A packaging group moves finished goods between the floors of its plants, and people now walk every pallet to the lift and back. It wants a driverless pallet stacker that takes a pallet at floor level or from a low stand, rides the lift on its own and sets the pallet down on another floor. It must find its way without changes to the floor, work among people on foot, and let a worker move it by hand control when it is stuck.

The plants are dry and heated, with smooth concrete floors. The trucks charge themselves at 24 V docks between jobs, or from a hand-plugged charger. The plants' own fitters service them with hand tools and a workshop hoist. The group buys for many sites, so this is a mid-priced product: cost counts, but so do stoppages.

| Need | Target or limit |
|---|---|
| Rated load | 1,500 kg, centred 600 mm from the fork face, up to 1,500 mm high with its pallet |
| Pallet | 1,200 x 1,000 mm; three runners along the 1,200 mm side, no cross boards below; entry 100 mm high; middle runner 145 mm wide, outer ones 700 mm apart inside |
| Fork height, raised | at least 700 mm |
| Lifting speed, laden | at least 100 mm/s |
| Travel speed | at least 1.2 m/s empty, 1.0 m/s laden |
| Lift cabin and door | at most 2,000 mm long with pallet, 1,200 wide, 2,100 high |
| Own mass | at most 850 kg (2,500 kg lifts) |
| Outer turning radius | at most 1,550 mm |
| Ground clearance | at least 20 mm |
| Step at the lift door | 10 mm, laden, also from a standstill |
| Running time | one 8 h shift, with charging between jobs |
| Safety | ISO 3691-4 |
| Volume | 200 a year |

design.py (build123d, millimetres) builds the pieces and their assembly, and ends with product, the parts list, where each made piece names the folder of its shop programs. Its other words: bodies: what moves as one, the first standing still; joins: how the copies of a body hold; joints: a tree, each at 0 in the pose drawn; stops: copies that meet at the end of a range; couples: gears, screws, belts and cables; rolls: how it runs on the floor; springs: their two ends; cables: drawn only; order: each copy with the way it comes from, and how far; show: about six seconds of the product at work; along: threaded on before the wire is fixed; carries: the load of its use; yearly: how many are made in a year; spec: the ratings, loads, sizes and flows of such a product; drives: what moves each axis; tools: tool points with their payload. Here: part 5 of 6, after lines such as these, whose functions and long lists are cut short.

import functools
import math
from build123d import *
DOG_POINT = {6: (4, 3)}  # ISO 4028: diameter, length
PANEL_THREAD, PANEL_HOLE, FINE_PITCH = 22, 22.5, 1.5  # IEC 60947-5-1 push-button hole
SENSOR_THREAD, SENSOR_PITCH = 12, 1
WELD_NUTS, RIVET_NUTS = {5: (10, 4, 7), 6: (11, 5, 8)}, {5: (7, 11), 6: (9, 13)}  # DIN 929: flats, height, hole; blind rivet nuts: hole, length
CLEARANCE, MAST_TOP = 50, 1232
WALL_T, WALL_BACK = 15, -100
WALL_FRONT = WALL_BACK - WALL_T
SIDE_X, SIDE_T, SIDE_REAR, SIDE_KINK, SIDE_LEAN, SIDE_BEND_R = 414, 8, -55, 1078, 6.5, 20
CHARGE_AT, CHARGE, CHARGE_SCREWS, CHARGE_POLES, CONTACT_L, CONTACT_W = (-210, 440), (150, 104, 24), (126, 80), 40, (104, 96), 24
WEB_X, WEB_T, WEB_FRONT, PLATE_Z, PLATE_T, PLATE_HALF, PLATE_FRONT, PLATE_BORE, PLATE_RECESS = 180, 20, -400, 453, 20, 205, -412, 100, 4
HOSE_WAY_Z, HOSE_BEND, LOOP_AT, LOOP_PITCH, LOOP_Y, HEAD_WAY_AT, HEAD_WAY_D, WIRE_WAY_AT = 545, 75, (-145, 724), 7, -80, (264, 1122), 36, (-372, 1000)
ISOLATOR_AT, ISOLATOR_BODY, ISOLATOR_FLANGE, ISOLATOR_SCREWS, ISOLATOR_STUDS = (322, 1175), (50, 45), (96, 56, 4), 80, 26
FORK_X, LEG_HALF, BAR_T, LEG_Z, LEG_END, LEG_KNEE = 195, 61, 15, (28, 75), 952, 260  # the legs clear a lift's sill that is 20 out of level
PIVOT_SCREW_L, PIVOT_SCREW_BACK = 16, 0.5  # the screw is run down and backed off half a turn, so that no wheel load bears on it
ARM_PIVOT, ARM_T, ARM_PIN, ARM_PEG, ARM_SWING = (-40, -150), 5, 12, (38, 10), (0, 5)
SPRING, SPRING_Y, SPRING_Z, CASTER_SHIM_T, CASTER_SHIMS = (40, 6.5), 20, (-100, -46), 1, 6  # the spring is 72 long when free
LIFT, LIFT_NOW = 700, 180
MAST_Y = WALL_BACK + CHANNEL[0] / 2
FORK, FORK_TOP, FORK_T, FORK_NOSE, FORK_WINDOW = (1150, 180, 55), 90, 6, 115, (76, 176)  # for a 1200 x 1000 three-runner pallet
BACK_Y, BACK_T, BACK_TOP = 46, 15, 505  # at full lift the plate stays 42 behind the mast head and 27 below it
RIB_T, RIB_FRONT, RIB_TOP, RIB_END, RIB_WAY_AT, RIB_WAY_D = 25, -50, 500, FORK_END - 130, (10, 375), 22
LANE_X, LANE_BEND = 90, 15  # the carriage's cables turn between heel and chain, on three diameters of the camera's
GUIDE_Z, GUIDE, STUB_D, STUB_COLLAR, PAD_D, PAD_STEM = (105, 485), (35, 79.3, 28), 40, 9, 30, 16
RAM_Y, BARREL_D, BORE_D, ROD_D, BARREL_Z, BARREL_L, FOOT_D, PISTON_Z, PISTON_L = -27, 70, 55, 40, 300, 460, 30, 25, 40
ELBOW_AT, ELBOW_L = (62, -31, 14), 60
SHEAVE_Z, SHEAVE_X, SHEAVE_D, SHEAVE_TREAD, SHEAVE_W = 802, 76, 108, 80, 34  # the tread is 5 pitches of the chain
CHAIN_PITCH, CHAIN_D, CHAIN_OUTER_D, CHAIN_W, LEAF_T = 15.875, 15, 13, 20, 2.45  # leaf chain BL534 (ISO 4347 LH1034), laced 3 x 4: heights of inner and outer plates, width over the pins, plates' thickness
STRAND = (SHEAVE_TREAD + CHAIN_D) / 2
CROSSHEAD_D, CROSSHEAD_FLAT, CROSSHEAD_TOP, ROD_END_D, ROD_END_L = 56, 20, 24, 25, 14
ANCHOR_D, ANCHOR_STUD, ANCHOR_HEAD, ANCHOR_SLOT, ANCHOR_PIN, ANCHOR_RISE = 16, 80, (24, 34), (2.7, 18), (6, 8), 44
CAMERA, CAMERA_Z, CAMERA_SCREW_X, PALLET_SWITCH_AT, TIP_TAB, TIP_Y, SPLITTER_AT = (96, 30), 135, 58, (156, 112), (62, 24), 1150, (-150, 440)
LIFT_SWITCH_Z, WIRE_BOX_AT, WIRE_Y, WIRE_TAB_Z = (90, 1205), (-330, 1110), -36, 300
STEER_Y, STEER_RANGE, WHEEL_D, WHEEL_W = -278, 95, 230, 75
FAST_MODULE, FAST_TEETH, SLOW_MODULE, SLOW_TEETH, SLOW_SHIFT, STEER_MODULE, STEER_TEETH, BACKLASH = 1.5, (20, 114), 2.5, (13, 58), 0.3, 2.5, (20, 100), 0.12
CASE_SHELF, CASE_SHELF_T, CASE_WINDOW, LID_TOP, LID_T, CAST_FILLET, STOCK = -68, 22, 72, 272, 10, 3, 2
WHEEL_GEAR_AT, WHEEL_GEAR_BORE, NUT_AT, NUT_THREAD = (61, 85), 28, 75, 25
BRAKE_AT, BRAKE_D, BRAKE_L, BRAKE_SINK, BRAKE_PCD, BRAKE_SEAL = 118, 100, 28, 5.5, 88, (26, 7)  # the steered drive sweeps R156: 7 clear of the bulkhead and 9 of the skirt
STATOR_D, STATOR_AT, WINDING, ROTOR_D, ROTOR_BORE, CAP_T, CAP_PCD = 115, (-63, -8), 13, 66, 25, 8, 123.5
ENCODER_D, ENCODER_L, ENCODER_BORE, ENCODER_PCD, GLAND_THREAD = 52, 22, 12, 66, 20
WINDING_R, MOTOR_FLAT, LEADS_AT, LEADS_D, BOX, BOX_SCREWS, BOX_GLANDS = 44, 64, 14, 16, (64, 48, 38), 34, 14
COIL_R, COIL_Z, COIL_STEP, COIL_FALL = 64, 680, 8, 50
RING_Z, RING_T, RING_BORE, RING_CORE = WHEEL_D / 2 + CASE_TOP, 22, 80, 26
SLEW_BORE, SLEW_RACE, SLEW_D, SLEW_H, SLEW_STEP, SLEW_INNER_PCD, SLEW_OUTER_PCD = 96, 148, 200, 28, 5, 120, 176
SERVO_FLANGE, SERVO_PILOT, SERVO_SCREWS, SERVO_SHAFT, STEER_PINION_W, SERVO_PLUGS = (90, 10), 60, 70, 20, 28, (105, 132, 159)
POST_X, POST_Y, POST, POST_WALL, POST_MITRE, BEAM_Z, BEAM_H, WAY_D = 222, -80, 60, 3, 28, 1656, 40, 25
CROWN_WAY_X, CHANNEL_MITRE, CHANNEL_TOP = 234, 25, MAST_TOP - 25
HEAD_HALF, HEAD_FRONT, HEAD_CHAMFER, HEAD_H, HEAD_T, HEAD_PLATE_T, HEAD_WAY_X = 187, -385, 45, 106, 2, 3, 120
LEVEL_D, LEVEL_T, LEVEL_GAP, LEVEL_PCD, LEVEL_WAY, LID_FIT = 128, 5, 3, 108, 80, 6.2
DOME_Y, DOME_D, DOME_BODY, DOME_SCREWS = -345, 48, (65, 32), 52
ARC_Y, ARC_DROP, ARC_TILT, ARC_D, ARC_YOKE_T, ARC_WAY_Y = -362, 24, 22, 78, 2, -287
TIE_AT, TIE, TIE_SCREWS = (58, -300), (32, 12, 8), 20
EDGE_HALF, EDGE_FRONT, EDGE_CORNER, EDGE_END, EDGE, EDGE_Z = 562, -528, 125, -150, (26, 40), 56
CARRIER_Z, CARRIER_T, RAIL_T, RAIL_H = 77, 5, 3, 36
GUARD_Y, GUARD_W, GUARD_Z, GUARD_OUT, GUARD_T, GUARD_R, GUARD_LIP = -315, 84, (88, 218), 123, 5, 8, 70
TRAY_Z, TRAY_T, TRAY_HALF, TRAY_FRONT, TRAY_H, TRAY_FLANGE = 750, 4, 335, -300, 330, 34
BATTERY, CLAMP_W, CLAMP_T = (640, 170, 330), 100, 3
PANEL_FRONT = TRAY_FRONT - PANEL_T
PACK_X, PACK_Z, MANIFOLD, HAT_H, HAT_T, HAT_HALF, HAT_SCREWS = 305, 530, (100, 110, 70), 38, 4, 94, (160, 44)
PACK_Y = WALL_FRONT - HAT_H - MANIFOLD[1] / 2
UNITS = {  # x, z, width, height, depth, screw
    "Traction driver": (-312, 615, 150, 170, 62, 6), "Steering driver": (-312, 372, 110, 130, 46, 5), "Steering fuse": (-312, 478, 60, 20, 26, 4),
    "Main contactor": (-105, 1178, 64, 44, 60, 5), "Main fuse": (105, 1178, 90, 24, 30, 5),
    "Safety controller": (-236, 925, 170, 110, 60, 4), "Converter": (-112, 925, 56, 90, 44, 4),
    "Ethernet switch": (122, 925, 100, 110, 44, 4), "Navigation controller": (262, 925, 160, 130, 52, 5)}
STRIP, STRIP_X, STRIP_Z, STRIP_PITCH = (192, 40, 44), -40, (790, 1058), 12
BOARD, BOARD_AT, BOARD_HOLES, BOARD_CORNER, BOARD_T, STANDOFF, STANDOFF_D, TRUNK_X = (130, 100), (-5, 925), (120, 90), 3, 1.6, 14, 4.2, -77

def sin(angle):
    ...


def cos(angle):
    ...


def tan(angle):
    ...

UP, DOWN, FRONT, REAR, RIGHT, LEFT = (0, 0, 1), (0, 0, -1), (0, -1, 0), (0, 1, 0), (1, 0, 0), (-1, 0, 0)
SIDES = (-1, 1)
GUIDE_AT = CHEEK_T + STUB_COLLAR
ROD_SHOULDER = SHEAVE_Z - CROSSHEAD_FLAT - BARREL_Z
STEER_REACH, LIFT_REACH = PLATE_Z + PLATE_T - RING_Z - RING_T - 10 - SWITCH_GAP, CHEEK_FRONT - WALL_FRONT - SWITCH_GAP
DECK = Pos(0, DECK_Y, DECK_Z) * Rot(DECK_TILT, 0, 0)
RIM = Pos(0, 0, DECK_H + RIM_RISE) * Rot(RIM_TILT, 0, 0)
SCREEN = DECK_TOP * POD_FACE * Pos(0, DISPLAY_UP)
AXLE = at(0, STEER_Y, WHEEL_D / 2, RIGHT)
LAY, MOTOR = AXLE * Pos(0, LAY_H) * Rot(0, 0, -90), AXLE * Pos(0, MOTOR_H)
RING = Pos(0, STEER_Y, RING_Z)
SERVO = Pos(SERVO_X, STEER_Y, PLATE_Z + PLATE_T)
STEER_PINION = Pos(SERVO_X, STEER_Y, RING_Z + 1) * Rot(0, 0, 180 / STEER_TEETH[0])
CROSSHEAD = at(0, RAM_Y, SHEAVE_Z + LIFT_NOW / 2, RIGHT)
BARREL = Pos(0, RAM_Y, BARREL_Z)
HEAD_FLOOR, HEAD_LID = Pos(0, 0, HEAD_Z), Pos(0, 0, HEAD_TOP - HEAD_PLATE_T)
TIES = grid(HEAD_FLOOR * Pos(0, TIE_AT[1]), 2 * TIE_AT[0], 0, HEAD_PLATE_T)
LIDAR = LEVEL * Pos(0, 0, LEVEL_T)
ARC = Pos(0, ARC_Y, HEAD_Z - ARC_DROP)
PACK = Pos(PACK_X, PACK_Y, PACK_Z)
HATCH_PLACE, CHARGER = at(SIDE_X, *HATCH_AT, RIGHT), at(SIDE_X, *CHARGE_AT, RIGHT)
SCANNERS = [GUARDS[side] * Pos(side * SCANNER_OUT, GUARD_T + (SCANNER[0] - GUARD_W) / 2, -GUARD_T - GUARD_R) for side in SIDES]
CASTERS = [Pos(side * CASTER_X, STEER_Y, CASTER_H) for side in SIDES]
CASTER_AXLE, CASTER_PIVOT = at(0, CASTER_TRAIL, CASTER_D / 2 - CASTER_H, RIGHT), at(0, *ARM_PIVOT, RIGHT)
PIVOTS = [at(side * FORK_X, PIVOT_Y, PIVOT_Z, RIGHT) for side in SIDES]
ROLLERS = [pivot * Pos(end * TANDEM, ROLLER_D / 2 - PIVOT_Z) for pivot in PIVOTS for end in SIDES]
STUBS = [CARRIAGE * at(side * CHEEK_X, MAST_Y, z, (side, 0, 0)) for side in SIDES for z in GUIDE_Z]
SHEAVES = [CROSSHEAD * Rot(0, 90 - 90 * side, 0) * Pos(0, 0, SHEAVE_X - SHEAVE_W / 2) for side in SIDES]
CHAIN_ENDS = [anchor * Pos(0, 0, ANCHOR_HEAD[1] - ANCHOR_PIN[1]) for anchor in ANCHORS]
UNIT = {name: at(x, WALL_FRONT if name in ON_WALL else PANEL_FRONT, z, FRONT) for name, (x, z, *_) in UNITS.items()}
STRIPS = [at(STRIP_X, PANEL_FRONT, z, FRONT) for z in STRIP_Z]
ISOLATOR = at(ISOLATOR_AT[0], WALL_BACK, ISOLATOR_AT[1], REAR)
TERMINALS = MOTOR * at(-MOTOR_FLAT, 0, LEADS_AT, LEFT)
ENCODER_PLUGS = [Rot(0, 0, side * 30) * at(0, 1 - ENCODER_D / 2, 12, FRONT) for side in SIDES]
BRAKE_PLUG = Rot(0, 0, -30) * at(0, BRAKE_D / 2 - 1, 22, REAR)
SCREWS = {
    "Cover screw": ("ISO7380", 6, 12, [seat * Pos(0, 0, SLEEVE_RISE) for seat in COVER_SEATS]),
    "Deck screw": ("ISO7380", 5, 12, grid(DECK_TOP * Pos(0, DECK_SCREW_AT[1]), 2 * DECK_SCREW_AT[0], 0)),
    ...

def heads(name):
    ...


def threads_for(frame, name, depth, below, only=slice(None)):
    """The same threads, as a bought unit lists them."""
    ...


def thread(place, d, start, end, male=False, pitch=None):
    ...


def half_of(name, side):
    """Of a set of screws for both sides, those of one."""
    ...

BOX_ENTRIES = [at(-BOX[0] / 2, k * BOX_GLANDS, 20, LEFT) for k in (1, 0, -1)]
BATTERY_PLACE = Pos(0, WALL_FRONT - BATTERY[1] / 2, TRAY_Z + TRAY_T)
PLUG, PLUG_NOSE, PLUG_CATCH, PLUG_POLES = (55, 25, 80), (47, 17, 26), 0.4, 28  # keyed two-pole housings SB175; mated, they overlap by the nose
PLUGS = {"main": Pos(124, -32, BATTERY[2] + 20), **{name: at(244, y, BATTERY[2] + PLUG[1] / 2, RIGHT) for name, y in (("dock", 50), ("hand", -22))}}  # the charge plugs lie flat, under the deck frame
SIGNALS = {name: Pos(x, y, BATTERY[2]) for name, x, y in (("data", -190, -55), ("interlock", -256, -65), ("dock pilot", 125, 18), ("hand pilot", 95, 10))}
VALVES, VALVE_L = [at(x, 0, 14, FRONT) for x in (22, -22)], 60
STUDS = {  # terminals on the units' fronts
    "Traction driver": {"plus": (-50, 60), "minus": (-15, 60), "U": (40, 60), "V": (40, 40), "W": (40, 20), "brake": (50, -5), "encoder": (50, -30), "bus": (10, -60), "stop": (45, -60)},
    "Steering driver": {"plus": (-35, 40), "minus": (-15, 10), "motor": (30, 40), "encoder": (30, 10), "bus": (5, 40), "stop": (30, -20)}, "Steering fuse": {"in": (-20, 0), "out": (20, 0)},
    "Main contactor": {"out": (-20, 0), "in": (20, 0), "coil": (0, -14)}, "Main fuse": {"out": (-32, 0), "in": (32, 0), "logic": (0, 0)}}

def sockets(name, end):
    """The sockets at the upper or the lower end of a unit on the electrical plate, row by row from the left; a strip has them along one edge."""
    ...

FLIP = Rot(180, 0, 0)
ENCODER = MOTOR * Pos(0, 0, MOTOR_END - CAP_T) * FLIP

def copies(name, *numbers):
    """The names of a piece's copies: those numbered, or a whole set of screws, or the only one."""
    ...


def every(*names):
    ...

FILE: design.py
def made(name, material, finish, folder=None, **more):
    return {name: {"folder": folder or name.lower().replace(" ", "_"), "material": material, "finish": finish, **more}}


def bought(what, finishes, grams=None, **more):
    """The parts of one bought unit, each with its look and weight; the first has the threads."""
    parts = {name: {"bought": what, "finish": finish} for name, finish in finishes.items()}
    for k, part in enumerate(parts.values()):
        if grams:
            part["grams"] = grams[k] if isinstance(grams, tuple) else grams
    next(iter(parts.values())).update(more)
    return parts


def rings(name, bearing):
    return {f"{name} {ring}": {"bought": f"BEARING {bearing}"} for ring in ("inner", "outer")}


def put(names, way=None, travel=100, **more):
    step = {"put": [names] if isinstance(names, str) else names, **more}
    return {**step, "from": [round(v, 4) for v in Vector(way).normalized()], "travel": travel} if way else step


def way_of(place):
    return tuple(Plane(place).z_dir)


def drive_in(name, *numbers):
    """Steps that put in a set of screws, those that point the same way together."""
    ways = {}
    for k, place in enumerate(heads(name), 1):
        if k in numbers or not numbers:
            ways.setdefault(tuple(round(v, 4) + 0 for v in way_of(place)), []).append(f"{name}-{k}")
    return [put(names, way, SCREWS[name][2] + 2) for way, names in ways.items()]


def hang_anchors(first, second):
    """Both chains' anchors go into their lugs; under each come its nut, its lock nut and the pin that keeps them on."""
    return [*(put(f"@anchor {k}", UP, 45) for k in (first, second)), put(copies("Anchor nut", 2 * first, 2 * second), DOWN, 45), put(copies("Anchor lock nut", first, second), DOWN, 25),
            put(f"Anchor spring pin-{first}", RIGHT, 22), put(f"Anchor spring pin-{second}", LEFT, 22)]


def group(name, *steps):
    return {"group": name, "steps": list(steps)}


def pair(name, *numbers):
    return copies(f"{name} inner", *numbers) + copies(f"{name} outer", *numbers)


def hinge(name, on, place, **more):
    return {"name": name, "type": "hinge", "on": on, "moves": name, "at": list(place.position), "axis": [round(v, 6) for v in way_of(place)], **more}


def spot(place, x=0, y=0, z=0):
    return tuple((place * Pos(x, y, z)).position)


def lead(d, *steps, finish="black rubber"):
    """A cable from corner to corner, bent to 3.2 diameters or to a corner's fourth number; a name in between says which body it goes on along."""
    body, corners = "frame", []
    for step in steps:
        body, corners = (step, corners) if isinstance(step, str) else (body, corners + [(body, Vector(step[:3]), step[3] if len(step) > 3 else 3.2 * d)])
    ways = [(b[1] - a[1]).normalized() for a, b in zip(corners, corners[1:])]
    through = [(*corners[0][:2], ways[0])]
    for (body, corner, radius), before, after in zip(corners[1:], ways, ways[1:]):
        reach = max(radius * tan(before.get_angle(after) / 2), d)
        through += [(body, corner - before * reach, before), (body, corner + after * reach, after)]
    through.append((*corners[-1][:2], ways[-1]))
    through = through[:1] + [this for last, this in zip(through, through[1:]) if (this[1] - last[1]).length > 0.5]
    return {"d": d, "finish": finish, "through": [[body, [round(v, 1) for v in point], [round(v, 3) for v in way]] for body, point, way in through]}


def stud(unit, name):
    return spot(UNIT[unit], *STUDS[unit][name], UNITS[unit][4] + 14)


def pole(name, side):
    """Where a core leaves a plug of the battery: plus on side 1, minus on side -1."""
    return spot(BATTERY_PLACE * PLUGS[name], side * PLUG_POLES / 2, 0, PLUG[2] - PLUG_NOSE[2])


def into_battery(name, z):
    """The last corner, at height z, and the end of a lead that goes into a signal socket of the battery."""
    point = spot(BATTERY_PLACE * SIGNALS[name], z=8)
    return moved(point, z=z), point


def moved(point, x=None, y=None, z=None):
    return tuple(old if new is None else new for old, new in zip(point, (x, y, z)))


def plug_in(name, end, k, z):
    """The last corner, at height z, and the end of a lead that goes into the k-th socket at the upper or the lower end of a unit or of the strips."""
    point = spot((STRIPS[end > 0] if name == "Strip" else UNIT[name]) * sockets(name, end)[k], z=8)
    return moved(point, z=z), point


def from_above(name, k, z):
    return plug_in(name, 1, k, z)


def from_below(name, k, z):
    return plug_in(name, -1, k, z)


def past_strip(end, k, z):
    """From height z, in front of a strip, into the k-th socket at that end of the converter."""
    corner, point = plug_in("Converter", end, k, UNITS["Converter"][1] + end * 80)
    return moved(corner, y=PANEL_FRONT - 60, z=z), moved(corner, y=PANEL_FRONT - 60), corner, point


def to_strip(point, end):
    """Straight to the inner edge of the upper or the lower strip."""
    return point, moved(point, z=STRIP_Z[end > 0] - end * STRIP[1] / 2)


def patch(first, second, z, end):
    """A lead between two sockets at the same end of the electrical plate."""
    return lead(5, *plug_in(first[0], end, first[1], z)[::-1], *plug_in(second[0], end, second[1], z))


def down_the_post(side, lane, name, k, start=None):
    """From the head's floor through beam, post, mast head and bulkhead, over the battery, to a socket on the electrical plate; lane is its offset, outward and to the rear."""
    out, rear = lane
    y, z, x, way, low = POST_Y + rear, BEAM_Z + BEAM_H / 2 - 4, side * (CROWN_WAY_X + out), side * (HEAD_WAY_AT[0] + out), HEAD_WAY_AT[1] + 2 * out - rear
    top = [(side * HEAD_WAY_X, y, z), (x, y, z)] if start is None else [(x, y, start, 12)]
    return *top, (x, y, MAST_TOP - 14), (way, y, MAST_TOP - 54), (way, y, low), (way, WALL_FRONT - 15, low), (side * 215, -145, low), (side * 215, TRAY_FRONT + 12, low), *from_above(name, k, low)


def under_deck(d, place, depth, name, k, z, *via):
    return lead(d, spot(place, z=-depth), spot(place, z=(z - place.position.Z) / way_of(place)[2]), *((x, y, z) for x, y in via), *from_above(name, k, z))


def lifted(x, y, z):
    return x, y, z + LIFT_NOW


def in_heel(x, lane):
    """One of three lanes through the grommet in a fork's heel."""
    return lifted(x, RIB_WAY_AT[0] + (3, -4, 0)[lane], RIB_WAY_AT[1] + 5 * (lane - 1))


def across(lane, start=None):
    """Along the back plate under its clips, behind the chains, and out through the heel of the fork at -x; without a start, in through the other heel."""
    behind_chain = lambda x: (*lifted(x, BACK_Y - 2.6, RIB_WAY_AT[1] + 5 * (lane - 1)), LANE_BEND)
    return *([behind_chain(start)] if start else [(*in_heel(LANE_X, lane), LANE_BEND), behind_chain(LANE_X)]), behind_chain(-LANE_X), (*in_heel(-LANE_X, lane), LANE_BEND)


def to_splitter(x, y):
    return lifted(x, y, SPLITTER_AT[1] - 34)


def trailing(x, y):
    """Through the gland and down in a loop that rises half as far as the carriage."""
    radius, low = (y - LOOP_Y) / 2, LEG_KNEE + 25 + LIFT_NOW / 2
    return (x, LOOP_Y, LOOP_AT[1]), "ram", (x, LOOP_Y, low, radius), (x, y, low, radius), "carriage"


def coiled(k, x, y):
    """The k-th cable of the drive hangs free in a coil round the steering axis, 700 long down to the gear case, and drops through the slewing ring at x, y."""
    r, top, y = COIL_R, COIL_Z - COIL_STEP * k, STEER_Y + y
    coil = (r, STEER_Y + r, top, r - 8), (r, STEER_Y - r, top - COIL_FALL / 2, r - 8), (-r, STEER_Y - r, top - COIL_FALL, r / 2), (-r, y, top - COIL_FALL), (x, y, top - COIL_FALL)
    return *coil, "steering", (x, y, PLATE_Z)


def from_driver(name):
    return stud("Traction driver", name), moved(stud("Traction driver", name), y=STEER_Y + COIL_R)

def phase(k, name):
    """One 10 mm2 core from the traction driver to its stud in the motor's terminal box."""
    end = spot(TERMINALS * BOX_ENTRIES[k], z=10)
    return lead(6.4, *from_driver(name), *coiled(k, 8 - 8 * k, -8), (end[0], STEER_Y - 14, UNDER_SHELF - 2), moved(end, z=UNDER_SHELF - 2), end, finish="orange rubber")


def to_encoder(side):
    plug = ENCODER * ENCODER_PLUGS[side > 0]
    return (-16, STEER_Y + side * 20, UNDER_SHELF), (-80, STEER_Y + side * 30, UNDER_SHELF), spot(plug, z=38), spot(plug, z=9)


def link(start, end, y, finish="black rubber"):
    """A 16 mm2 core between two studs on the bulkhead."""
    return lead(8, start, moved(start, y=y), moved(end, y=y), end, finish=finish)


def chain(side):
    x, top, pin = side * SHEAVE_X, CROSSHEAD.position.Z, 2 * CHAIN_PITCH
    over = [["ram", [x, RAM_Y - STRAND * cos(a), top + STRAND * sin(a)], [0, round(sin(a), 3), round(cos(a), 3)]] for a in (0, 45, 90, 135, 180)]
    return {"d": CHAIN_D, "finish": "blackened steel", "through": [["frame", list(spot(CHAIN_ENDS[side > 0], z=pin)), list(UP)], *over, ["carriage", list(spot(CHAIN_ENDS[2 + (side > 0)], z=pin)), list(DOWN)]]}


S355, S235, SHEET, ALLOY, CASE_STEEL = "structural steel S355", "mild steel S235", "steel DC01", "alloy steel 42CrMo4", "case-hardening steel 16MnCr5"
BLACK, GREY, YELLOW, PLASTIC, ZINC = "#26272b paint", "#3b3d40 paint", "#dc9c20 paint", "#1c1d20 plastic", "zinc steel"
HERE = Location()
PANEL_MALE = [thread(HERE, PANEL_THREAD, 0, -14, True, FINE_PITCH)]
PLUG_MALE, GLAND_MALE = [thread(HERE, 12, 0, -10, True, FINE_PITCH)], [thread(HERE, GLAND_THREAD, 0, -8, True, FINE_PITCH)]
SENSOR_MALE = lambda reach: [thread(HERE, SENSOR_THREAD, 0, -reach, True, SENSOR_PITCH)]
WELDED = ("Bulkhead", "Fan side plate", "Charge side plate", "Skirt", "Skirt lug", "Leg bar", "Leg plate", "Knee gusset", "Leg nose", "Fan side mast channel", "Charge side mast channel", "Mast foot", "Pedestal", "Cylinder seat", "Cylinder saddle", "Chain lug", "Mast block",
          "Drive plate", "Steering stop", "Drive web", "Caster shelf", "Back plate", "Fork blade", "Fork rib", "Left fork toe", "Right fork toe", "Roller plate", "Stub axle", "Mast head")
LIGHT_WELDED = ("Battery tray", "Deck frame", "Tab", "Carrier tab", "Tip tab", "Wire tab", "Conduit", "Pendant post", "Post", "Beam", "Bumper carrier", "Bumper rail", "Head floor")
UNIT_NAMES = {
    "Traction driver": ("traction motor driver 24 V 200 A with brake output, safe torque off, logic supply with precharge, and CAN", 2200),
    "Steering driver": ("servo driver 24 V 60 A with safe torque off, logic supply with precharge, and CAN", 700),
    "Main contactor": ("DC contactor 24 V 250 A with auxiliary contact", 650), "Main fuse": ("fuse holder with ANL fuse 250 A and a 10 A logic fuse on its own stud", 200), "Steering fuse": ("fuse holder with MIDI fuse 60 A", 50),
    "Navigation controller": ("AGV navigation controller 24 V 40 W with two Wi-Fi antenna sockets, attitude sensor, CAN and Ethernet", 1600),
    "Safety controller": ("two-channel safety controller 24 V 8 W with speed, angle and height monitors, force-guided relay outputs and CAN", 1000),
    "Ethernet switch": ("7-port Ethernet switch 24 V 5 W that feeds its devices through their data leads", 450), "Converter": ("isolated DC/DC converter 24 V to 24 V 200 W with a remote-on input, 0.2 W while off", 550)}
BRIGHT = ("Guard screw", "Scanner screw", "Steady screw", "Carrier screw", "Yoke screw", "Saddle screw", "Cover screw", "Screen housing screw")
GROMMETS = ("Post", "12x3", 1), ("Head", "12x3", 1), ("Side", "20x8", 4), ("Beam", "25x6", 4), ("Mast head", "25x20", 7), ("Rib", "22x25", 8), ("Bulkhead", "36x15", 12), ("Shelf", "36x15", 12)
SAFETY, SWITCH, NAVIGATION = "Safety controller", "Ethernet switch", "Navigation controller"
TURN_RATIO = SLOW_TEETH[1] / SLOW_TEETH[0], FAST_TEETH[1] / FAST_TEETH[0], STEER_TEETH[1] / STEER_TEETH[0]
FOUR, TWO = (1, 2, 3, 4), (1, 2)
OUT = {1: LEFT, 2: RIGHT}
DECK_UP, DECK_DOWN, RIM_UP, RIM_DOWN, SCREEN_BACK = (way_of(place) for place in (DECK, DECK * FLIP, DECK * RIM, DECK * RIM * FLIP, SCREEN * FLIP))
UNDER_SHELF = RING_Z - CASE_SHELF_T - 7
ISOLATOR_OUT, ISOLATOR_IN = (spot(ISOLATOR, 0, end * ISOLATOR_STUDS / 2, -WALL_T - ISOLATOR_BODY[1] - 14) for end in SIDES)
LOOP_X = [LOOP_AT[0] + side * LOOP_PITCH / 2 for side in SIDES]
BOARD_TOP = BOARD_T + 5

product = {
    "name": "Driverless pallet stacker 1.5 t",
    "yearly": 200,
    "pieces": {
        **{name: piece for kind in WELDED for name, piece in made(kind, S355, GREY if "side plate" in kind else BLACK).items()},
        **{name: piece for kind in LIGHT_WELDED for name, piece in made(kind, S235, BLACK).items()},
        **{name: piece for kind in ("Post cap", "Head wall", "Head back", "Head lid", "Projector yoke") for name, piece in made(kind, SHEET, BLACK).items()},
        **made("Fan side scanner guard", S355, BLACK), **made("Charge side scanner guard", S355, BLACK),
        **{name: piece for kind in ("Rocker plate", "Cylinder clamp", "Pack bracket", "Battery clamp", "Chain keeper") for name, piece in made(kind, S355 if kind == "Rocker plate" else S235, ZINC).items()},
        **{name: piece for kind in ("Screen strap", "Caster shim", "Cover hook") for name, piece in made(kind, "galvanised steel DX51D", ZINC).items()},
        **made("Pendant holder", S355, YELLOW), **made("Level plate", S235, BLACK), **made("Electrical plate", "aluminium 5052-H32", "aluminium"), **made("IO board", "FR4", "green"),
        **made("Cover", "ABS", YELLOW), **made("Deck", "ABS", PLASTIC), **made("Screen housing", "ABS", PLASTIC),
        **made("Fan side turn lens", "resin", "#ffa818 plastic"), **made("Charge side turn lens", "resin", "#ffa818 plastic"),
        **made("Gear case", "cast iron", BLACK), **made("Gear cover", "cast iron", BLACK),
        **made("Motor housing", "aluminium 6061-T6", "aluminium"), **made("Motor cap", "aluminium 6061-T6", "aluminium"), **made("Thrust pad", "acetal (POM)", "white plastic"),
        **{name: piece for kind in ("Wheel gear", "Layshaft", "Lay gear", "Motor pinion", "Steering pinion") for name, piece in made(kind, CASE_STEEL, "steel").items()},
        **made("Brake hub", CASE_STEEL, "steel", "motor_pinion"),
        **{name: piece for kind in ("Ring gear", "Rotor shaft", "Crosshead", "Pivot pin", "Roller axle", "Sheave", "Wheel spacer") for name, piece in made(kind, ALLOY, "steel").items()},
        **made("Wheel shaft", ALLOY, "steel", threads=[thread(HERE, NUT_THREAD, WHEEL_GEAR_AT[1], NUT_AT + 2, True, FINE_PITCH)]),
        **made("Chain anchor", ALLOY, "blackened steel", threads=[thread(HERE, ANCHOR_D, -5, -ANCHOR_STUD, True)]),

        **{name: {"bought": f"{standard} {'' if standard == 'TAPPING' else 'M'}{d}x{length}", **({"finish": ZINC} if name in BRIGHT else {})} for name, (standard, d, length, _) in SCREWS.items()},
        **bought(f"dog-point set screw ISO 4028 M6x{PIVOT_SCREW_L} with thread-lock patch", {"Pivot screw": "blackened steel"}, 3, threads=[thread(HERE, 6, 0, DOG_POINT[6][1] - PIVOT_SCREW_L, True)]),
        **rings("Roller bearing", 6204), **rings("Motor front bearing", 6204), **rings("Motor rear bearing", 6203),
        **bought("sealed full-complement roller bearing NNF 5005, 25x47x30, C0 60 kN", {"Sheave bearing inner": "steel", "Sheave bearing outer": "steel"}, (80, 150)),  # each bears 16 kN, and 21 at the relief pressure
        **bought("loose inner ring of roller bearing NJ 203 C3", {"Lay bearing inner": "steel"}, 16), **bought("roller bearing NJ 203 C3, 17x40x12, outer ring with rollers", {"Lay bearing outer": "steel"}, 54),
        "Anchor nut": {"bought": "ISO4032 M16"}, "Anchor lock nut": {"bought": "ISO4035 M16"}, "Case dowel": {"bought": "ISO2338 6x16"}, "Ring dowel": {"bought": "ISO2338 8x24"}, "Standoff": {"bought": f"STANDOFF M3x{STANDOFF}"},
        **bought("small-head diamond locating pin 6 x 16, hardened, shank n6, head 4.97", {"Case diamond pin": "steel"}, 3),
        **bought("small-head diamond locating pin 8 x 24, hardened, shank n6, head 5.97", {"Ring diamond pin": "steel"}, 6),
        **bought("end of leaf chain BL534, ISO 4347 LH1034, 49 kN, 49 pitches with an inner link at each end", {"Chain end": "blackened steel"}, 45),
        **bought("hardened clevis pin 5.94x28 with head and groove, for leaf chain BL5", {"Anchor pin": "steel"}, 8), **bought("spring pin ISO 8752 4x24", {"Anchor spring pin": "blackened steel"}, 1.5), **bought("shim ring DIN 988 17x24x1", {"Pad shim": "steel"}, 2),
        **bought("wave washer for bearing 6203, 33x39.5, 1 high when fitted; drawn as a flat ring", {"Wave washer": "blackened steel"}, 1),
        **{name: piece for kind, d in (("Tray", 6), ("Frame", 5), ("Yoke", 5), ("Lid", 5)) for name, piece in bought(f"weld nut DIN 929 M{d}", {f"{kind} nut": BLACK}, d / 2, material=S235, threads=[thread(HERE, d, -0.7, WELD_NUTS[d][1])]).items()},
        **{name: piece for kind, d in (("Antenna", 6), ("Holder", 5)) for name, piece in bought(f"blind rivet nut M{d}, flush", {f"{kind} nut": ZINC}, d / 4, threads=[thread(HERE, d, 0, -RIVET_NUTS[d][1])]).items()},
        **bought("stack of shim rings DIN 988 5x10, 3 high, in steps of 0.1", {"Level shim": "steel"}, 1.4), **bought("shim ring DIN 988 20x28x1", {"Roller shim": "steel"}, 2), **bought("support ring DIN 988 17x24x2", {"Lay shim": "steel"}, 3),
        **bought("stack of steel machine shims 32x20 for M10, 2 high, in steps of 0.05", {"Plate shim": "steel"}, 8.5),
        **bought("end washer 6.6x28x2", {"Pinion washer": ZINC}, 9), **bought("wrapped flange bush 20x23x11.5, steel and PTFE", {"Rocker bush": "bronze"}, 8),
        **bought("circlip DIN 471 6x0.7", {"Anchor circlip": "blackened steel"}, 0.2, flexible=True, material="spring steel"),
        **bought("circlip DIN 471 15x1", {"Motor circlip": "blackened steel"}, 1, flexible=True, material="spring steel"),
        **bought("circlip DIN 471 25x1.2", {"Sheave circlip": "blackened steel"}, 2, flexible=True, material="spring steel"),
        **bought("circlip DIN 471 35x1.5", {"Guide circlip": "blackened steel"}, 4, flexible=True, material="spring steel"),
        **bought("parallel key DIN 6885 A 8x7x18", {"Wheel key": "steel"}, 8), **bought("parallel key DIN 6885 A 6x6x14", {"Lay key": "steel"}, 4),
        **bought("parallel key DIN 6885 A 5x5x12", {"Motor key": "steel"}, 2), **bought("parallel key DIN 6885 A 6x6x25", {"Steering key": "steel"}, 6),
        **bought("shaft seal DIN 3760 45x62x8", {"Wheel seal": "black rubber"}, 22, material="rubber NBR"), **bought("shaft seal DIN 3760 18x35x7", {"Motor seal": "black rubber"}, 8, material="rubber NBR"),
        **bought("shaft seal DIN 3760 15x26x7", {"Brake seal": "black rubber"}, 5, material="rubber NBR"),
        **{name: piece for kind, size, grams in GROMMETS for name, piece in bought(f"cable grommet {size}", {f"{kind} grommet": "black rubber"}, grams, material="rubber EPDM").items()},
        **bought("flanged spacer sleeve 6.4x10x3.8, flange 22x1", {"Cover sleeve": ZINC}, 4), **bought("nylon saddle clip for three cables", {"Cable clip": PLASTIC}, 1),
        **bought("aluminium cable tie saddle with two M4 threads", {"Tie saddle": "aluminium"}, 7, threads=threads_for(TIES[0], "Saddle screw", TIE[2], HEAD_PLATE_T, half_of("Saddle screw", -1))),
        **bought("taper roller bearing 32007 X", {"Wheel bearing cone": "steel", "Wheel bearing cup": "steel"}, (145, 80)),
        **bought("lock nut KMK 5 M25x1.5 with locking insert", {"Lock nut": "steel"}, 32, threads=[thread(HERE, NUT_THREAD, 9, 0, pitch=FINE_PITCH)]),
        **bought("oil plug M12x1.5 with captive sealing ring", {"Oil plug": ZINC}, 12, threads=PLUG_MALE), **bought("breather M12x1.5 with baffle and sealing ring", {"Breather": "brass"}, 22, threads=PLUG_MALE),
        **bought("terminal box with three M6 studs, three glands and a gasket", {"Terminal box": PLASTIC}, 140), **bought("cable gland M20x1.5 with an insert for two cables", {"Loop gland": "nickel"}, 35, threads=GLAND_MALE),
        **bought("lifting eye bolt DIN 580 M20", {"Lifting eye": "blackened steel"}, 450, threads=[thread(HERE, 20, 0, -30, True)]),
        **{name: piece for kind in ("Lamp nut", "Deck nut") for name, piece in bought("panel nut M22x1.5", {kind: PLASTIC}, 3, threads=[thread(HERE, PANEL_THREAD, 0, 5, pitch=FINE_PITCH)]).items()},
        **bought("drive wheel 230x75, polyurethane on steel", {"Drive wheel": "#7a2e22 plastic"}, 5600),
        **bought("load roller 80x70, polyurethane on steel", {"Load roller": "#7a2e22 plastic"}, 900),
        **bought("sprung swing-arm swivel castor 100x40, 212 high, preloaded to 1600 N, 75 N/mm, 6 mm travel, 300 kg on its stop",
                 {"Caster plate": ZINC, "Caster fork": ZINC, "Caster arm": ZINC, "Caster spring": "blackened steel", "Caster wheel": "#7a2e22 plastic"}, (700, 1700, 750, 170, 800)),
        **bought("sealed mast guide roller bearing 35x79.3x28", {"Guide roller": "steel", "Guide roller inner": "steel"}, (600, 240)),
        **bought("four-point slewing bearing 96x200x33, sealed", {"Slewing ring outer": "steel", "Slewing ring inner": "steel"}, (2900, 2000), threads=threads_for(RING * Pos(0, 0, RING_T), "Slewing screw", SLEW_H, PLATE_T - PLATE_RECESS)),
        **bought("frameless permanent-magnet motor 115x55, 24 V 1.5 kW, 4.8 N m at 3000 rpm", {"Traction stator": "copper", "Traction rotor": "steel"}, (3100, 1200)),
        **bought("flat spring-applied brake 100x28 with counterbored body, 24 V 25 W, 10 N m", {"Brake": ZINC, "Brake disc": "#55504a plastic"}, (1050, 90)),
        **bought("hollow-shaft safety encoder 5 V, SIL 2, with commutation tracks and a second output", {"Encoder": PLASTIC, "Encoder hub": "steel"}, (80, 25)),
        **bought("servo motor 24 V 400 W with two-output absolute safety encoder and planetary gearbox 40:1", {"Steering servo output": "steel", "Steering servo": GREY}, (450, 4000), threads=[thread(HERE, 6, 0.5, 18)]),
        **bought("single-acting hydraulic cylinder 55/40 x 350, 210 bar, with hose-burst valve and swivel elbow", {"Piston rod": "chrome", "Cylinder barrel": BLACK}, (5000, 6200), threads=[thread(Pos(0, 0, ROD_SHOULDER + ROD_END_L), 10, -1, -24)]),
        **bought("hydraulic power pack 24 V 2.2 kW, 8 l/min, 180 bar, with contactor, relief, check, holding and proportional lowering valves, filled", {"Power pack": "#8d9094 paint"}, 21000, threads=threads_for(PACK, "Pack screw", 20, HAT_T)),
        **bought("lithium iron phosphate battery 24 V 180 Ah with protection, thermistors, grips, SB175 sockets, two fused charge ports that it switches by its own pilot inputs, an interlock contact and CAN", {"Battery": "#2b4f86 paint"}, 58000, threads=threads_for(BATTERY_PLACE, "Battery screw", 14, CLAMP_T)),
        **bought("battery plug SB175, two poles, 175 A, keyed by colour", {"Battery plug": "#c8282c plastic"}, 130),
        **bought("battery isolator 24 V 250 A with lockable knob", {"Isolator": PLASTIC, "Isolator knob": "#c8282c plastic"}, (330, 30)),
        **{name: piece for kind, (what, grams) in UNIT_NAMES.items() for name, piece in bought(what, {kind: "#e0c020 plastic" if kind == "Safety controller" else "#74787d paint"}, grams).items()},
        **bought("fused plug-in terminal strip on 35 mm rail, 16 keyed multi-pole ways, 24 V 10 A", {"Terminal strip": "#a9adb0 plastic"}, 450),
        **bought("inductive switch M12x1, 24 V, 4 mm range, long", {"Steering switch": "nickel"}, 35, threads=SENSOR_MALE(STEER_REACH)), **bought("inductive switch M12x1, 24 V, 4 mm range", {"Lift switch": "nickel"}, 28, threads=SENSOR_MALE(LIFT_REACH)),
        **bought("photoelectric switch M12x1, 24 V, 300 mm", {"Tip sensor": "nickel"}, 30, threads=SENSOR_MALE(28)), **bought("photoelectric switch M12x1, 24 V, 30 mm", {"Pallet switch": "nickel"}, 25, threads=SENSOR_MALE(BACK_T)),
        **bought("3D pallet camera 24 V 5 W, IP65", {"Pallet camera": "aluminium"}, 180), **bought("sensor splitter box 24 V", {"Splitter": "#e0c020 plastic"}, 120),
        **bought("draw-wire safety encoder 1 m, 24 V, SIL 2, with CAN and a second output", {"Height encoder": "aluminium"}, 450),
        **bought("filter fan 24 V 3 W", {"Fan": PLASTIC}, 110), **bought("voice warning loudspeaker 24 V 10 W with its own amplifier, stored messages and two trigger inputs", {"Loudspeaker": PLASTIC}, 220), **bought("recessed charge socket SB175 with pilot contacts", {"Charge socket": "#0e0e10 plastic"}, 350),
        **bought("charge contact block 24 V 100 A with a coded reed pilot contact", {"Charge block": "#4fae68 plastic", "Plus contact": "copper", "Minus contact": "copper"}, (440, 145, 158)),
        **bought("navigation lidar 360 degrees, 60 m, 24 V 8 W", {"Navigation lidar": PLASTIC, "Lidar window": "#5a1f28 plastic"}, (620, 180), threads=threads_for(LIDAR, "Lidar screw", 9, LEVEL_T)),
        **bought("3D dome lidar 24 V 7 W", {"Dome lidar": "#1d3340 plastic"}, 265, threads=threads_for(HEAD_LID * Pos(0, DOME_Y), "Dome screw", 8, HEAD_PLATE_T)),
        **bought("safety laser scanner 270 degrees, 8 m, switched fields, 24 V 4 W", {"Obstacle scanner": PLASTIC}, 320, threads=threads_for(SCANNERS[0], "Scanner screw", 8, GUARD_T, half_of("Scanner screw", -1))),
        **bought("three-colour dome lamp 24 V 4 W", {"Head lamp": "#d89a18 plastic", "Head lamp dome": "#f6f1e4 plastic"}, (90, 60), threads=PANEL_MALE),
        **bought("red arc warning projector 24 V 10 W", {"Arc projector": "#5a1f28 paint", "Arc projector lens": "#ffd9d4 plastic"}, (240, 60), threads=threads_for(ARC * Rot(-ARC_TILT, 0, 0), "Projector screw", 8, ARC_YOKE_T)),
        **bought("Wi-Fi rod antenna on an angled M6 mount", {"Antenna": "#55585c plastic"}, 60, threads=[thread(HERE, 6, 0, -9, True)]),
        **bought("hand pendant 24 V with stop button", {"Pendant": PLASTIC, "Pendant grip": "#3c6650 plastic", "Pendant stop button": "#c8282c plastic"}, (300, 120, 15)),
        **bought("12-pole panel socket with plug", {"Pendant socket": "nickel"}, 90, threads=PANEL_MALE),
        **bought("emergency stop button 22 mm, two break contacts, 24 V", {"Stop switch": "#e0c020 plastic", "Stop knob": "#c8282c plastic"}, (60, 12), threads=PANEL_MALE),
        **bought("key switch 22 mm, 24 V, with legend plate", {"Key switch": "#c9b06a plastic"}, 70, threads=PANEL_MALE), **bought("lit push button 22 mm, red, 24 V 0.5 W", {"Lamp button": "#f02830 plastic"}, 35, threads=PANEL_MALE),
        **bought("touch screen 10.1 inch, 24 V 8 W", {"Screen": PLASTIC, "Screen glass": "#bda6c8 plastic"}, (750, 220)), **bought("amber LED module 24 V 2 W, 120 degrees", {"Turn LED": "#ffa818 plastic"}, 18),
        **bought("rubber safety edge 26x40 on its rail, two-wire, 24 V", {"Safety edge": "black rubber"}, 1500, threads=threads_for(Pos(0, 0, EDGE_Z), "Edge screw", 7, RAIL_T)),
    },
    "bodies": {
        "frame": [],
        "steering": every("Gear case", "Gear cover", "Case dowel", "Case diamond pin", "Case screw", ("Oil plug", 2), "Breather", "Wave washer", ("Wheel bearing cup", 2), "Wheel seal", ("Lay bearing outer", 2), "Motor housing", "Motor cap", "Traction stator",
                          "Motor front bearing outer", "Motor rear bearing outer", "Motor seal", "Brake seal", "Brake", "Encoder", "Terminal box", "Terminal box screw", "Motor screw", "Motor cap screw", "Encoder screw", "Brake screw",
                          "Ring gear", "Ring dowel", "Ring diamond pin", "Slewing ring inner", "Ring screw", "Steering dog"),
        "traction": every("Wheel shaft", ("Wheel bearing cone", 2), "Wheel spacer", "Wheel key", "Wheel gear", "Lock nut", "Drive wheel", "Wheel screw"),
        "layshaft": every("Layshaft", "Lay key", "Lay gear", "Lay shim", ("Lay bearing inner", 2)),
        "rotor": every("Rotor shaft", "Traction rotor", "Motor front bearing inner", "Motor rear bearing inner", ("Motor key", 2), "Motor pinion", "Brake hub", ("Motor circlip", 3), "Brake disc", "Encoder hub"),
        "steering pinion": every("Steering servo output", "Steering key", "Steering pinion", "Pinion washer", "Pinion screw"),
        "carriage": every("Back plate", ("Fork blade", 2), ("Fork rib", 4), ("Left fork toe", 2), ("Right fork toe", 2), ("Conduit", 2), ("Roller plate", 2), ("Stub axle", 4), ("Guide roller inner", 4), ("Guide circlip", 4), ("Thrust pad", 4), ("Tip tab", 2), ("Tip sensor", 2),
                          "Wire tab", ("Pallet switch", 2), "Pallet camera", "Splitter", "Camera screw", "Splitter screw", ("Pad shim", 4), ("Cable clip", 2), "Clip screw", ("Rib grommet", 2))
        + [copy for name in ("Chain lug", "Chain anchor", "Chain end", "Anchor pin", "Anchor circlip", "Anchor lock nut", "Anchor spring pin") for copy in copies(name, 3, 4)] + copies("Anchor nut", 5, 6, 7, 8),
        "ram": every("Piston rod", "Crosshead", "Crosshead screw", "Chain keeper", "Keeper screw", ("Sheave bearing inner", 2), ("Sheave circlip", 2)),
        **{f"sheave {k}": copies("Sheave", k) + copies("Sheave bearing outer", k) for k in TWO},
        **{f"guide roller {k}": copies("Guide roller", k) for k in FOUR},
        **{f"rocker {k}": [copy for name in ("Rocker plate", "Rocker bush", "Roller axle") for copy in copies(name, 2 * k - 1, 2 * k)]
           + [copy for name in ("Roller bearing inner", "Roller shim") for copy in copies(name, *range(4 * k - 3, 4 * k + 1))] for k in TWO},
        **{f"load roller {k}": copies("Load roller", k) + copies("Roller bearing outer", 2 * k - 1, 2 * k) for k in FOUR},
        **{f"caster {k}": copies("Caster fork", k) + copies("Caster spring", k) for k in TWO},
        **{f"caster arm {k}": copies("Caster arm", k) for k in TWO},
        **{f"caster wheel {k}": copies("Caster wheel", k) for k in TWO},
    },
    "joins": [
        # MAG fillet welds; the head box is TIG welded, and the weld nuts are projection welded
        *([f"{name}-{k}", "Bulkhead-1", "weld"] for name, count in (("Fan side mast channel", 1), ("Charge side mast channel", 1), ("Leg bar", 4), ("Mast foot", 1), ("Cylinder seat", 1), ("Cylinder saddle", 1), ("Chain lug", 2), ("Mast block", 4), ("Drive web", 2),
                                                                    ("Caster shelf", 2), ("Fan side plate", 1), ("Charge side plate", 1), ("Battery tray", 1), ("Deck frame", 1)) for k in range(1, count + 1)),
        ["Leg bar-1", "Fan side mast channel-1", "weld"], ["Leg bar-4", "Charge side mast channel-1", "weld"], ["Mast foot-1", "Leg bar-2", "weld"], ["Mast foot-1", "Leg bar-3", "weld"],
        *([copy, bar, "weld"] for k in TWO for copy in copies("Leg plate", 2 * k - 1, 2 * k) + copies("Leg nose", k) for bar in copies("Leg bar", 2 * k - 1, 2 * k)),
        *([f"Knee gusset-{k}", other, "weld"] for k, bar, channel in ((1, "Leg bar-1", "Fan side mast channel-1"), (2, "Leg bar-4", "Charge side mast channel-1")) for other in (bar, f"Leg plate-{2 * k}", channel)),
        ["Pedestal-1", "Mast foot-1", "weld"], ["Cylinder seat-1", "Pedestal-1", "weld"],
        *(join for k, plate in ((1, "Fan side plate-1"), (2, "Charge side plate-1")) for join in (
            [f"Caster shelf-{k}", f"Drive web-{k}", "weld"], [plate, f"Caster shelf-{k}", "weld"], [f"Skirt lug-{k}", "Skirt-1", "weld"],
            [f"Tab-{k}", "Deck frame-1", "weld"], [f"Tab-{k + 2}", plate, "weld"], [f"Carrier tab-{k}", "Skirt-1", "weld"], [f"Carrier tab-{k + 2}", plate, "weld"])),
        *([f"Fork rib-{k}", other, "weld"] for k in FOUR for other in ("Back plate-1", f"Fork blade-{(k + 1) // 2}")),
        *([copy, "Back plate-1", "weld"] for copy in copies("Fork blade", 1, 2) + copies("Roller plate", 1, 2) + copies("Chain lug", 3, 4)),
        *([f"Stub axle-{k}", f"Roller plate-{(k + 1) // 2}", "weld"] for k in FOUR), *([f"Tip tab-{k}", f"Fork blade-{k}", "weld"] for k in TWO), ["Wire tab-1", "Fork rib-1", "weld"],
        *([post, other, "weld"] for k, post in ((1, "Pendant post-1"), (2, "Post-1")) for other in ("Mast head-1", "Beam-1", f"Post cap-{k}")),
        ["Head floor-1", "Beam-1", "weld"], ["Head wall-1", "Head floor-1", "weld"], ["Head back-1", "Head wall-1", "weld"], ["Head back-1", "Head floor-1", "weld"],
        *([f"Tab-{k}", "Head wall-1", "weld"] for k in (5, 6, 7, 8)), ["Bumper rail-1", "Bumper carrier-1", "weld"],
        *([f"{hand} fork toe-{k}", other, "weld"] for k in TWO for hand, rib in (("Left", 2 * k - 1), ("Right", 2 * k)) for other in (f"Fork blade-{k}", f"Fork rib-{rib}")),
        *([f"Conduit-{k}", f"Fork blade-{k}", "weld"] for k in TWO), *([f"Steering stop-{k}", "Drive plate-1", "weld"] for k in TWO),
        *([nut, sheet, "weld"] for kind, sheet in ((("Tray nut", 4), "Battery tray-1"), (("Frame nut", 6), "Deck frame-1"), (("Yoke nut", 2), "Head floor-1"), (("Lid nut", 3), "Head lid-1")) for nut in every(kind)),
        *([nut, "Pendant post-1", "crimp"] for nut in ("Antenna nut-1", *copies("Holder nut", *TWO))), ["Antenna nut-2", "Post-1", "crimp"],

        *([f"Roller bearing outer-{k}", f"Load roller-{(k + 1) // 2}", "press"] for k in range(1, 9)), ["Wheel gear-1", "Wheel shaft-1", "press"], ["Lay gear-1", "Layshaft-1", "press"],
        *([f"Roller axle-{k}", f"Rocker plate-{plate}", "press"] for k in FOUR for plate in ((1, 2) if k < 3 else (3, 4))), *([f"Rocker bush-{k}", f"Rocker plate-{k}", "press"] for k in FOUR),
        *(join for k in TWO for join in ([f"Wheel bearing cone-{k}", "Wheel shaft-1", "press"], [f"Wheel bearing cup-{k}", "Gear case-1", "press"], [f"Lay bearing inner-{k}", "Layshaft-1", "press"],
                                         [f"Sheave circlip-{k}", "Crosshead-1", "snap"], [f"Sheave bearing outer-{k}", f"Sheave-{k}", "press"])),
        *([pin, "Gear case-1", "press"] for pin in every("Case dowel", "Case diamond pin", "Ring dowel", "Ring diamond pin")),
        ["Lay bearing outer-1", "Gear case-1", "press"], ["Lay bearing outer-2", "Gear cover-1", "press"], ["Wheel seal-1", "Gear case-1", "press"], ["Motor seal-1", "Motor housing-1", "press"], ["Brake seal-1", "Gear cover-1", "press"],
        ["Motor front bearing inner-1", "Rotor shaft-1", "press"], ["Motor rear bearing inner-1", "Rotor shaft-1", "press"], ["Motor front bearing outer-1", "Motor housing-1", "press"],
        ["Traction stator-1", "Motor housing-1", "glue"], ["Traction rotor-1", "Rotor shaft-1", "glue"],
        ["Encoder hub-1", "Rotor shaft-1", "glue"],
        *([f"Motor circlip-{k}", "Rotor shaft-1", "snap"] for k in (1, 2, 3)),
        *(join for k in FOUR for join in ([f"Guide circlip-{k}", f"Stub axle-{k}", "snap"], [f"Anchor circlip-{k}", f"Anchor pin-{k}", "snap"],
                                          [f"Anchor spring pin-{k}", f"Chain anchor-{k}", "press"], [f"Standoff-{k}", "Electrical plate-1", "press"])),
        ["Cylinder clamp-1", "Cylinder barrel-1", "clamp"], ["Pendant-1", "Pendant holder-1", "rests"], *([plug, "Battery-1", "snap"] for plug in every(("Battery plug", 3))),
        *(join for k, lens in ((1, "Fan side turn lens-1"), (2, "Charge side turn lens-1")) for join in ([lens, "Cover-1", "glue"], [f"Cover hook-{k}", "Cover-1", "glue"])),
    ],
    "joints": [
        hinge("steering", "frame", RING, range=[-STEER_RANGE, STEER_RANGE]),
        hinge("traction", "steering", AXLE),
        {"name": "lift", "type": "slide", "on": "frame", "moves": "carriage", "at": list(lifted(0, MAST_Y, GUIDE_Z[0])), "axis": list(UP), "range": [-LIFT_NOW, LIFT - LIFT_NOW]},
        {"name": "ram", "type": "slide", "on": "frame", "moves": "ram", "at": list(CROSSHEAD.position), "axis": list(UP), "range": [-LIFT_NOW / 2, (LIFT - LIFT_NOW) / 2]},
        hinge("layshaft", "steering", LAY), hinge("rotor", "steering", MOTOR), hinge("steering pinion", "frame", STEER_PINION),
        *(hinge(f"sheave {k}", "ram", place) for k, place in enumerate(SHEAVES, 1)),
        *(hinge(f"guide roller {k}", "carriage", place * Pos(0, 0, GUIDE_AT)) for k, place in enumerate(STUBS, 1)),
        *(hinge(f"rocker {k}", "frame", place, range=[-6, 6], holds_by="load") for k, place in enumerate(PIVOTS, 1)),
        *(hinge(f"load roller {k}", f"rocker {(k + 1) // 2}", place) for k, place in enumerate(ROLLERS, 1)),
        *(joint for k, place in enumerate(CASTERS, 1) for joint in (hinge(f"caster {k}", "frame", place), hinge(f"caster arm {k}", f"caster {k}", place * CASTER_PIVOT, range=list(ARM_SWING)),
                                                                   hinge(f"caster wheel {k}", f"caster arm {k}", place * CASTER_AXLE))),
    ],
    "stops": [
        {"joint": "lift", "at": -LIFT_NOW, "between": ["Fork blade-1", "Leg bar-1"]}, {"joint": "lift", "at": LIFT - LIFT_NOW, "between": ["Roller plate-1", "Mast head-1"]},
        *({"joint": "ram", "at": end / 2, "between": ["Piston rod-1", "Cylinder barrel-1"]} for end in (-LIFT_NOW, LIFT - LIFT_NOW)),
        *({"joint": f"caster arm {k}", "at": end, "between": [f"Caster arm-{k}", f"Caster fork-{k}"]} for k in TWO for end in ARM_SWING),
    ],
    "springs": [{"copy": f"Caster spring-{k}", "from": [f"caster arm {k}", list(spot(place, 0, SPRING_Y, SPRING_Z[0]))], "to": [f"caster {k}", list(spot(place, 0, SPRING_Y, SPRING_Z[1]))]} for k, place in enumerate(CASTERS, 1)],
    "couples": [
        {"follows": "layshaft", "drive": "traction", "ratio": -TURN_RATIO[0], "between": ["Layshaft-1", "Wheel gear-1"]},
        {"follows": "rotor", "drive": "layshaft", "ratio": -TURN_RATIO[1], "between": ["Motor pinion-1", "Lay gear-1"]},
        {"follows": "steering pinion", "drive": "steering", "ratio": -TURN_RATIO[2], "between": ["Steering pinion-1", "Ring gear-1"]},
        {"follows": "ram", "drive": "lift", "ratio": 0.5, "cable": True},
    ],
    "rolls": {"along": list(FRONT), "driven_by": "traction",
              "wheels": [["traction", "Drive wheel-1"], *([f"load roller {k}", f"Load roller-{k}"] for k in FOUR), *([f"caster wheel {k}", f"Caster wheel-{k}"] for k in TWO)]},
    "drives": [
        {"joint": "traction", "by": ["Traction stator-1", "Traction rotor-1"], "rated": 115, "peak": 300, "speed": 695, "brake": True},  # 4.8 N m x 25.43 x 0.94; 1.4 m/s. A lift's sill is taken at 0.3 m/s, after a run-up
        {"joint": "steering", "by": ["Steering servo-1", "Steering servo output-1"], "rated": 220, "peak": 600, "speed": 90, "brake": False},  # 1.27 N m x 200 x 0.87
        {"joint": "lift", "by": ["Cylinder barrel-1", "Piston rod-1"], "rated": 17500, "peak": 20000, "speed": 112, "brake": True},  # 155 and 180 bar on a 55 bore, halved by the chains; the closed valve holds
    ],
    "tools": [{"on": "Back plate-1", "at": list(lifted(0, BACK_Y + BACK_T + 600, FORK_TOP)), "payload_kg": 1500}],
    "carries": [{"on": ["Fork blade-1", "Fork blade-2"], "newtons": 14700}],
    "spec": {"grams": 730000, "volts": 24, "run_hours": 8},

    # Rails. Battery 24 V, 180 Ah, plug, isolator, 250 A fuse, main contactor: traction driver 70 A (190 A peak), pump 130 A, on 35 mm2 cores;
    # steering driver 20 A (60 A peak) behind its own 60 A fuse. Both drivers keep their logic supply in a stop, and precharge before the contactor closes.
    # Charging: contact block and hand socket each have a fused port of their own. Their pilots end on the battery, whose management lives on the cells and switches a port on
    # only while that inlet's pilot is made: so a flat, isolated or keyed-off truck charges, and the bare contacts are dead off the dock.
    # Logic: 10 A fuse after the isolator, straight to the isolated converter, 24 V 8 A. The key closes the converter's remote-on input: with the key out every logic load is dead,
    # so the contactor is open, the valves are shut and the brake is on.
    # Strips: the converter feeds the lower one, and a trunk lead carries 24 V, 0 V and CAN on to the upper one. Every other circuit stays on one strip, beside its plug of the board.
    #   Lower: board's supply and CAN, drivers' logic and CAN, navigation controller, Ethernet switch; board's coil plug to pump contactor and lowering valve.
    #   Upper: safety controller's supply and CAN, battery's and height encoder's CAN; board's plugs to head lamps, turn lamps, projector and fan, to the push buttons and their lamps, and to the loudspeaker.
    # Data: both lidars, the camera and the screen go straight to the Ethernet switch, which also feeds them; the antennas go straight to the navigation controller.
    # Traction driver: motor and encoder, through the slewing ring. Its brake output runs to the safety controller, through a relay contact in each core, and on to the brake. Steering driver: servo and its encoder.
    # Safety controller in: both stop buttons, the pendant's, safety edge, scanners; the second outputs of the traction, steering and height encoders; both lift switches, which check the height;
    # steering, tip and pallet switches; the battery's interlock contact, which bars driving off while a pilot is made.
    # It picks the scanners' fields, and stops the truck above these speeds: 1.4 m/s within 10 degrees of straight ahead, 0.8 within 30, and 0.3 beyond that, forks first,
    # or with the forks' top over 300 (a broken draw wire reads as full height). Above 0.3 m/s it allows 30 degrees a second of steering.
    # Safety controller out: the drivers' stop (a ramp, then safe torque off), the brake's two contacts, the contactor's coil, the pack's holding valve,
    # and the relay contacts that feed the board's SAFE rail, on which pump contactor and lowering valve hang. So a stop shuts two valves in line, and the forks stand.
    # Input/output board: head lamps, turn lamps, projector, fan, the buttons' lamps, the loudspeaker's supply and its two triggers (start-off tone, forks-first message), pump contactor and lowering valve out; push buttons in.
    "cables": [
        *(chain(side) for side in SIDES),
        lead(14, spot(PACK, -MANIFOLD[0] / 2 - 18, 0, 20), (ELBOW_AT[0], PACK_Y, PACK_Z + 20, HOSE_BEND), (*moved(spot(BARREL, *ELBOW_AT), z=PACK_Z + 20), HOSE_BEND), spot(BARREL * Pos(*ELBOW_AT), z=ELBOW_L)),
        lead(1.5, (WIRE_BOX_AT[0], WIRE_Y, WIRE_BOX_AT[1] - 54), "carriage", lifted(WIRE_BOX_AT[0], WIRE_Y, WIRE_TAB_Z), finish="steel"),

        lead(11, pole("main", 1), moved(pole("main", 1), z=1196), moved(ISOLATOR_IN, y=pole("main", 1)[1]), ISOLATOR_IN, finish="red rubber"),
        lead(11, ISOLATOR_OUT, moved(ISOLATOR_OUT, y=-212), moved(stud("Main fuse", "in"), y=-212), stud("Main fuse", "in"), finish="red rubber"),
        lead(11, stud("Main fuse", "out"), moved(stud("Main fuse", "out"), y=-228), moved(stud("Main contactor", "in"), y=-228), stud("Main contactor", "in"), finish="red rubber"),
        lead(11, stud("Main contactor", "out"), moved(stud("Main contactor", "out"), y=-226), moved(stud("Main contactor", "out"), y=-226, z=1096), (-362, -226, 1096), moved(stud("Traction driver", "plus"), y=-226), stud("Traction driver", "plus"), finish="red rubber"),
        lead(11, stud("Main contactor", "out"), moved(stud("Main contactor", "out"), y=-268), moved(stud("Main contactor", "out"), y=-268, z=1100), (358, -268, 1100), (358, -268, 738), (345, -368, 738), spot(PACK, 0, -163, 130), spot(PACK, 0, -116, 130), finish="red rubber"),
        lead(11, pole("main", -1), moved(pole("main", -1), z=1196), (-130, -205, 1196), (-360, -196, 1150), (-348, -176, 900), (-345, -255, 765), moved(stud("Traction driver", "minus"), y=-255), stud("Traction driver", "minus")),
        lead(11, stud("Traction driver", "minus"), moved(stud("Traction driver", "minus"), y=-388), spot(PACK, 0, -180, 175), spot(PACK, 0, -70, 175)),
        *(lead(10, (398, y, CHARGE_AT[1] + 8), (398, y, 690), moved(pole("dock", side), x=356, z=790), moved(pole("dock", side), x=356), pole("dock", side), finish=finish)
          for side, finish in zip(SIDES, ("black rubber", "red rubber")) for y in [CHARGE_AT[0] + side * CHARGE_POLES / 2]),
        *(lead(10, spot(HATCH_PLACE, side * 12, 18, -51), moved(pole("hand", side), x=SIDE_X - 51), pole("hand", side), finish=finish) for side, finish in zip(SIDES, ("black rubber", "red rubber"))),
        link(stud("Traction driver", "plus"), stud("Steering fuse", "in"), -220, "red rubber"), link(stud("Steering fuse", "out"), stud("Steering driver", "plus"), -202, "red rubber"),
        link(stud("Traction driver", "minus"), stud("Steering driver", "minus"), -232),
        lead(4, stud("Main fuse", "logic"), moved(stud("Main fuse", "logic"), y=-200), (40, -205, 1150), (0, -290, 1150), *past_strip(1, 0, 1150), finish="red rubber"),
        lead(4, stud("Traction driver", "minus"), moved(stud("Traction driver", "minus"), y=-240), (-150, -300, 696), *past_strip(-1, 0, 696)),

        *(phase(k, name) for k, name in enumerate("UVW")),
        *(lead(4, "steering", spot(MOTOR, -WINDING_R, y, STATOR_AT[1] + WINDING), (*spot(MOTOR, -WINDING_R, y, LEADS_AT), 8), spot(MOTOR, -MOTOR_FLAT - 10, y, LEADS_AT), finish="copper") for y in (-4.5, 0, 4.5)),
        lead(5, stud("Traction driver", "brake"), moved(stud("Traction driver", "brake"), y=-250), *from_below(SAFETY, 9, stud("Traction driver", "brake")[2])),
        lead(5, *from_below(SAFETY, 2, 620)[::-1], (-240, STEER_Y + COIL_R, 620), *coiled(3, 8, 6), (14, STEER_Y + 16, UNDER_SHELF), (14, STEER_Y + 84, UNDER_SHELF), (120, STEER_Y + 84, UNDER_SHELF),
             *(spot(MOTOR * Pos(0, 0, BRAKE_AT) * BRAKE_PLUG, z=out) for out in (31, 8))),
        lead(5, *from_driver("encoder"), *coiled(4, 0, 8), *to_encoder(1)),
        lead(5, *from_below(SAFETY, 4, 560)[::-1], (-215, STEER_Y + COIL_R, 560), *coiled(5, -10, 2), *to_encoder(-1)),
        *(lead(d, stud("Steering driver", name), moved(stud("Steering driver", name), y=y), (x, y, SERVO.position.Z + z), spot(SERVO, -44, 0, z), finish=finish)
          for d, name, x, y, z, finish in ((9, "motor", -282, STEER_Y, SERVO_PLUGS[0], "orange rubber"), (5, "encoder", -290, STEER_Y - 16, SERVO_PLUGS[1], "black rubber"))),
        lead(5, spot(SERVO, -44, 0, SERVO_PLUGS[2]), spot(SERVO, -80, 0, SERVO_PLUGS[2]), *from_below(SAFETY, 3, SERVO.position.Z + SERVO_PLUGS[2])),
        lead(5, stud("Traction driver", "stop"), moved(stud("Traction driver", "stop"), y=-240), *from_below(SAFETY, 1, stud("Traction driver", "stop")[2])),
        lead(5, stud("Steering driver", "stop"), moved(stud("Steering driver", "stop"), y=-240), *from_below(SAFETY, 0, stud("Steering driver", "stop")[2])),
        lead(5, stud("Traction driver", "bus"), moved(stud("Traction driver", "bus"), y=-306), (-302, -306, 738), (-150, -306, 738), *from_below("Strip", 1, 738)),
        lead(5, stud("Traction driver", "bus"), moved(stud("Traction driver", "bus"), y=-211), moved(stud("Steering driver", "bus"), y=-211), stud("Steering driver", "bus")),
        lead(5, *into_battery("data", 1110)[::-1], *from_above("Strip", 3, 1110)), lead(4, *into_battery("interlock", 1106)[::-1], *from_above(SAFETY, 2, 1106)),
        lead(4, stud("Main contactor", "coil"), moved(stud("Main contactor", "coil"), y=-300), *from_above(SAFETY, 5, stud("Main contactor", "coil")[2])),
        lead(5, spot(PACK * VALVES[0], z=MANIFOLD[1] / 2 + VALVE_L), spot(PACK * VALVES[0], z=150), (220, -355, 600), *from_below("Strip", 14, 745)),
        lead(4, spot(PACK, -22, -85, 130), spot(PACK, -65, -85, 130), *from_below("Strip", 15, 750)),
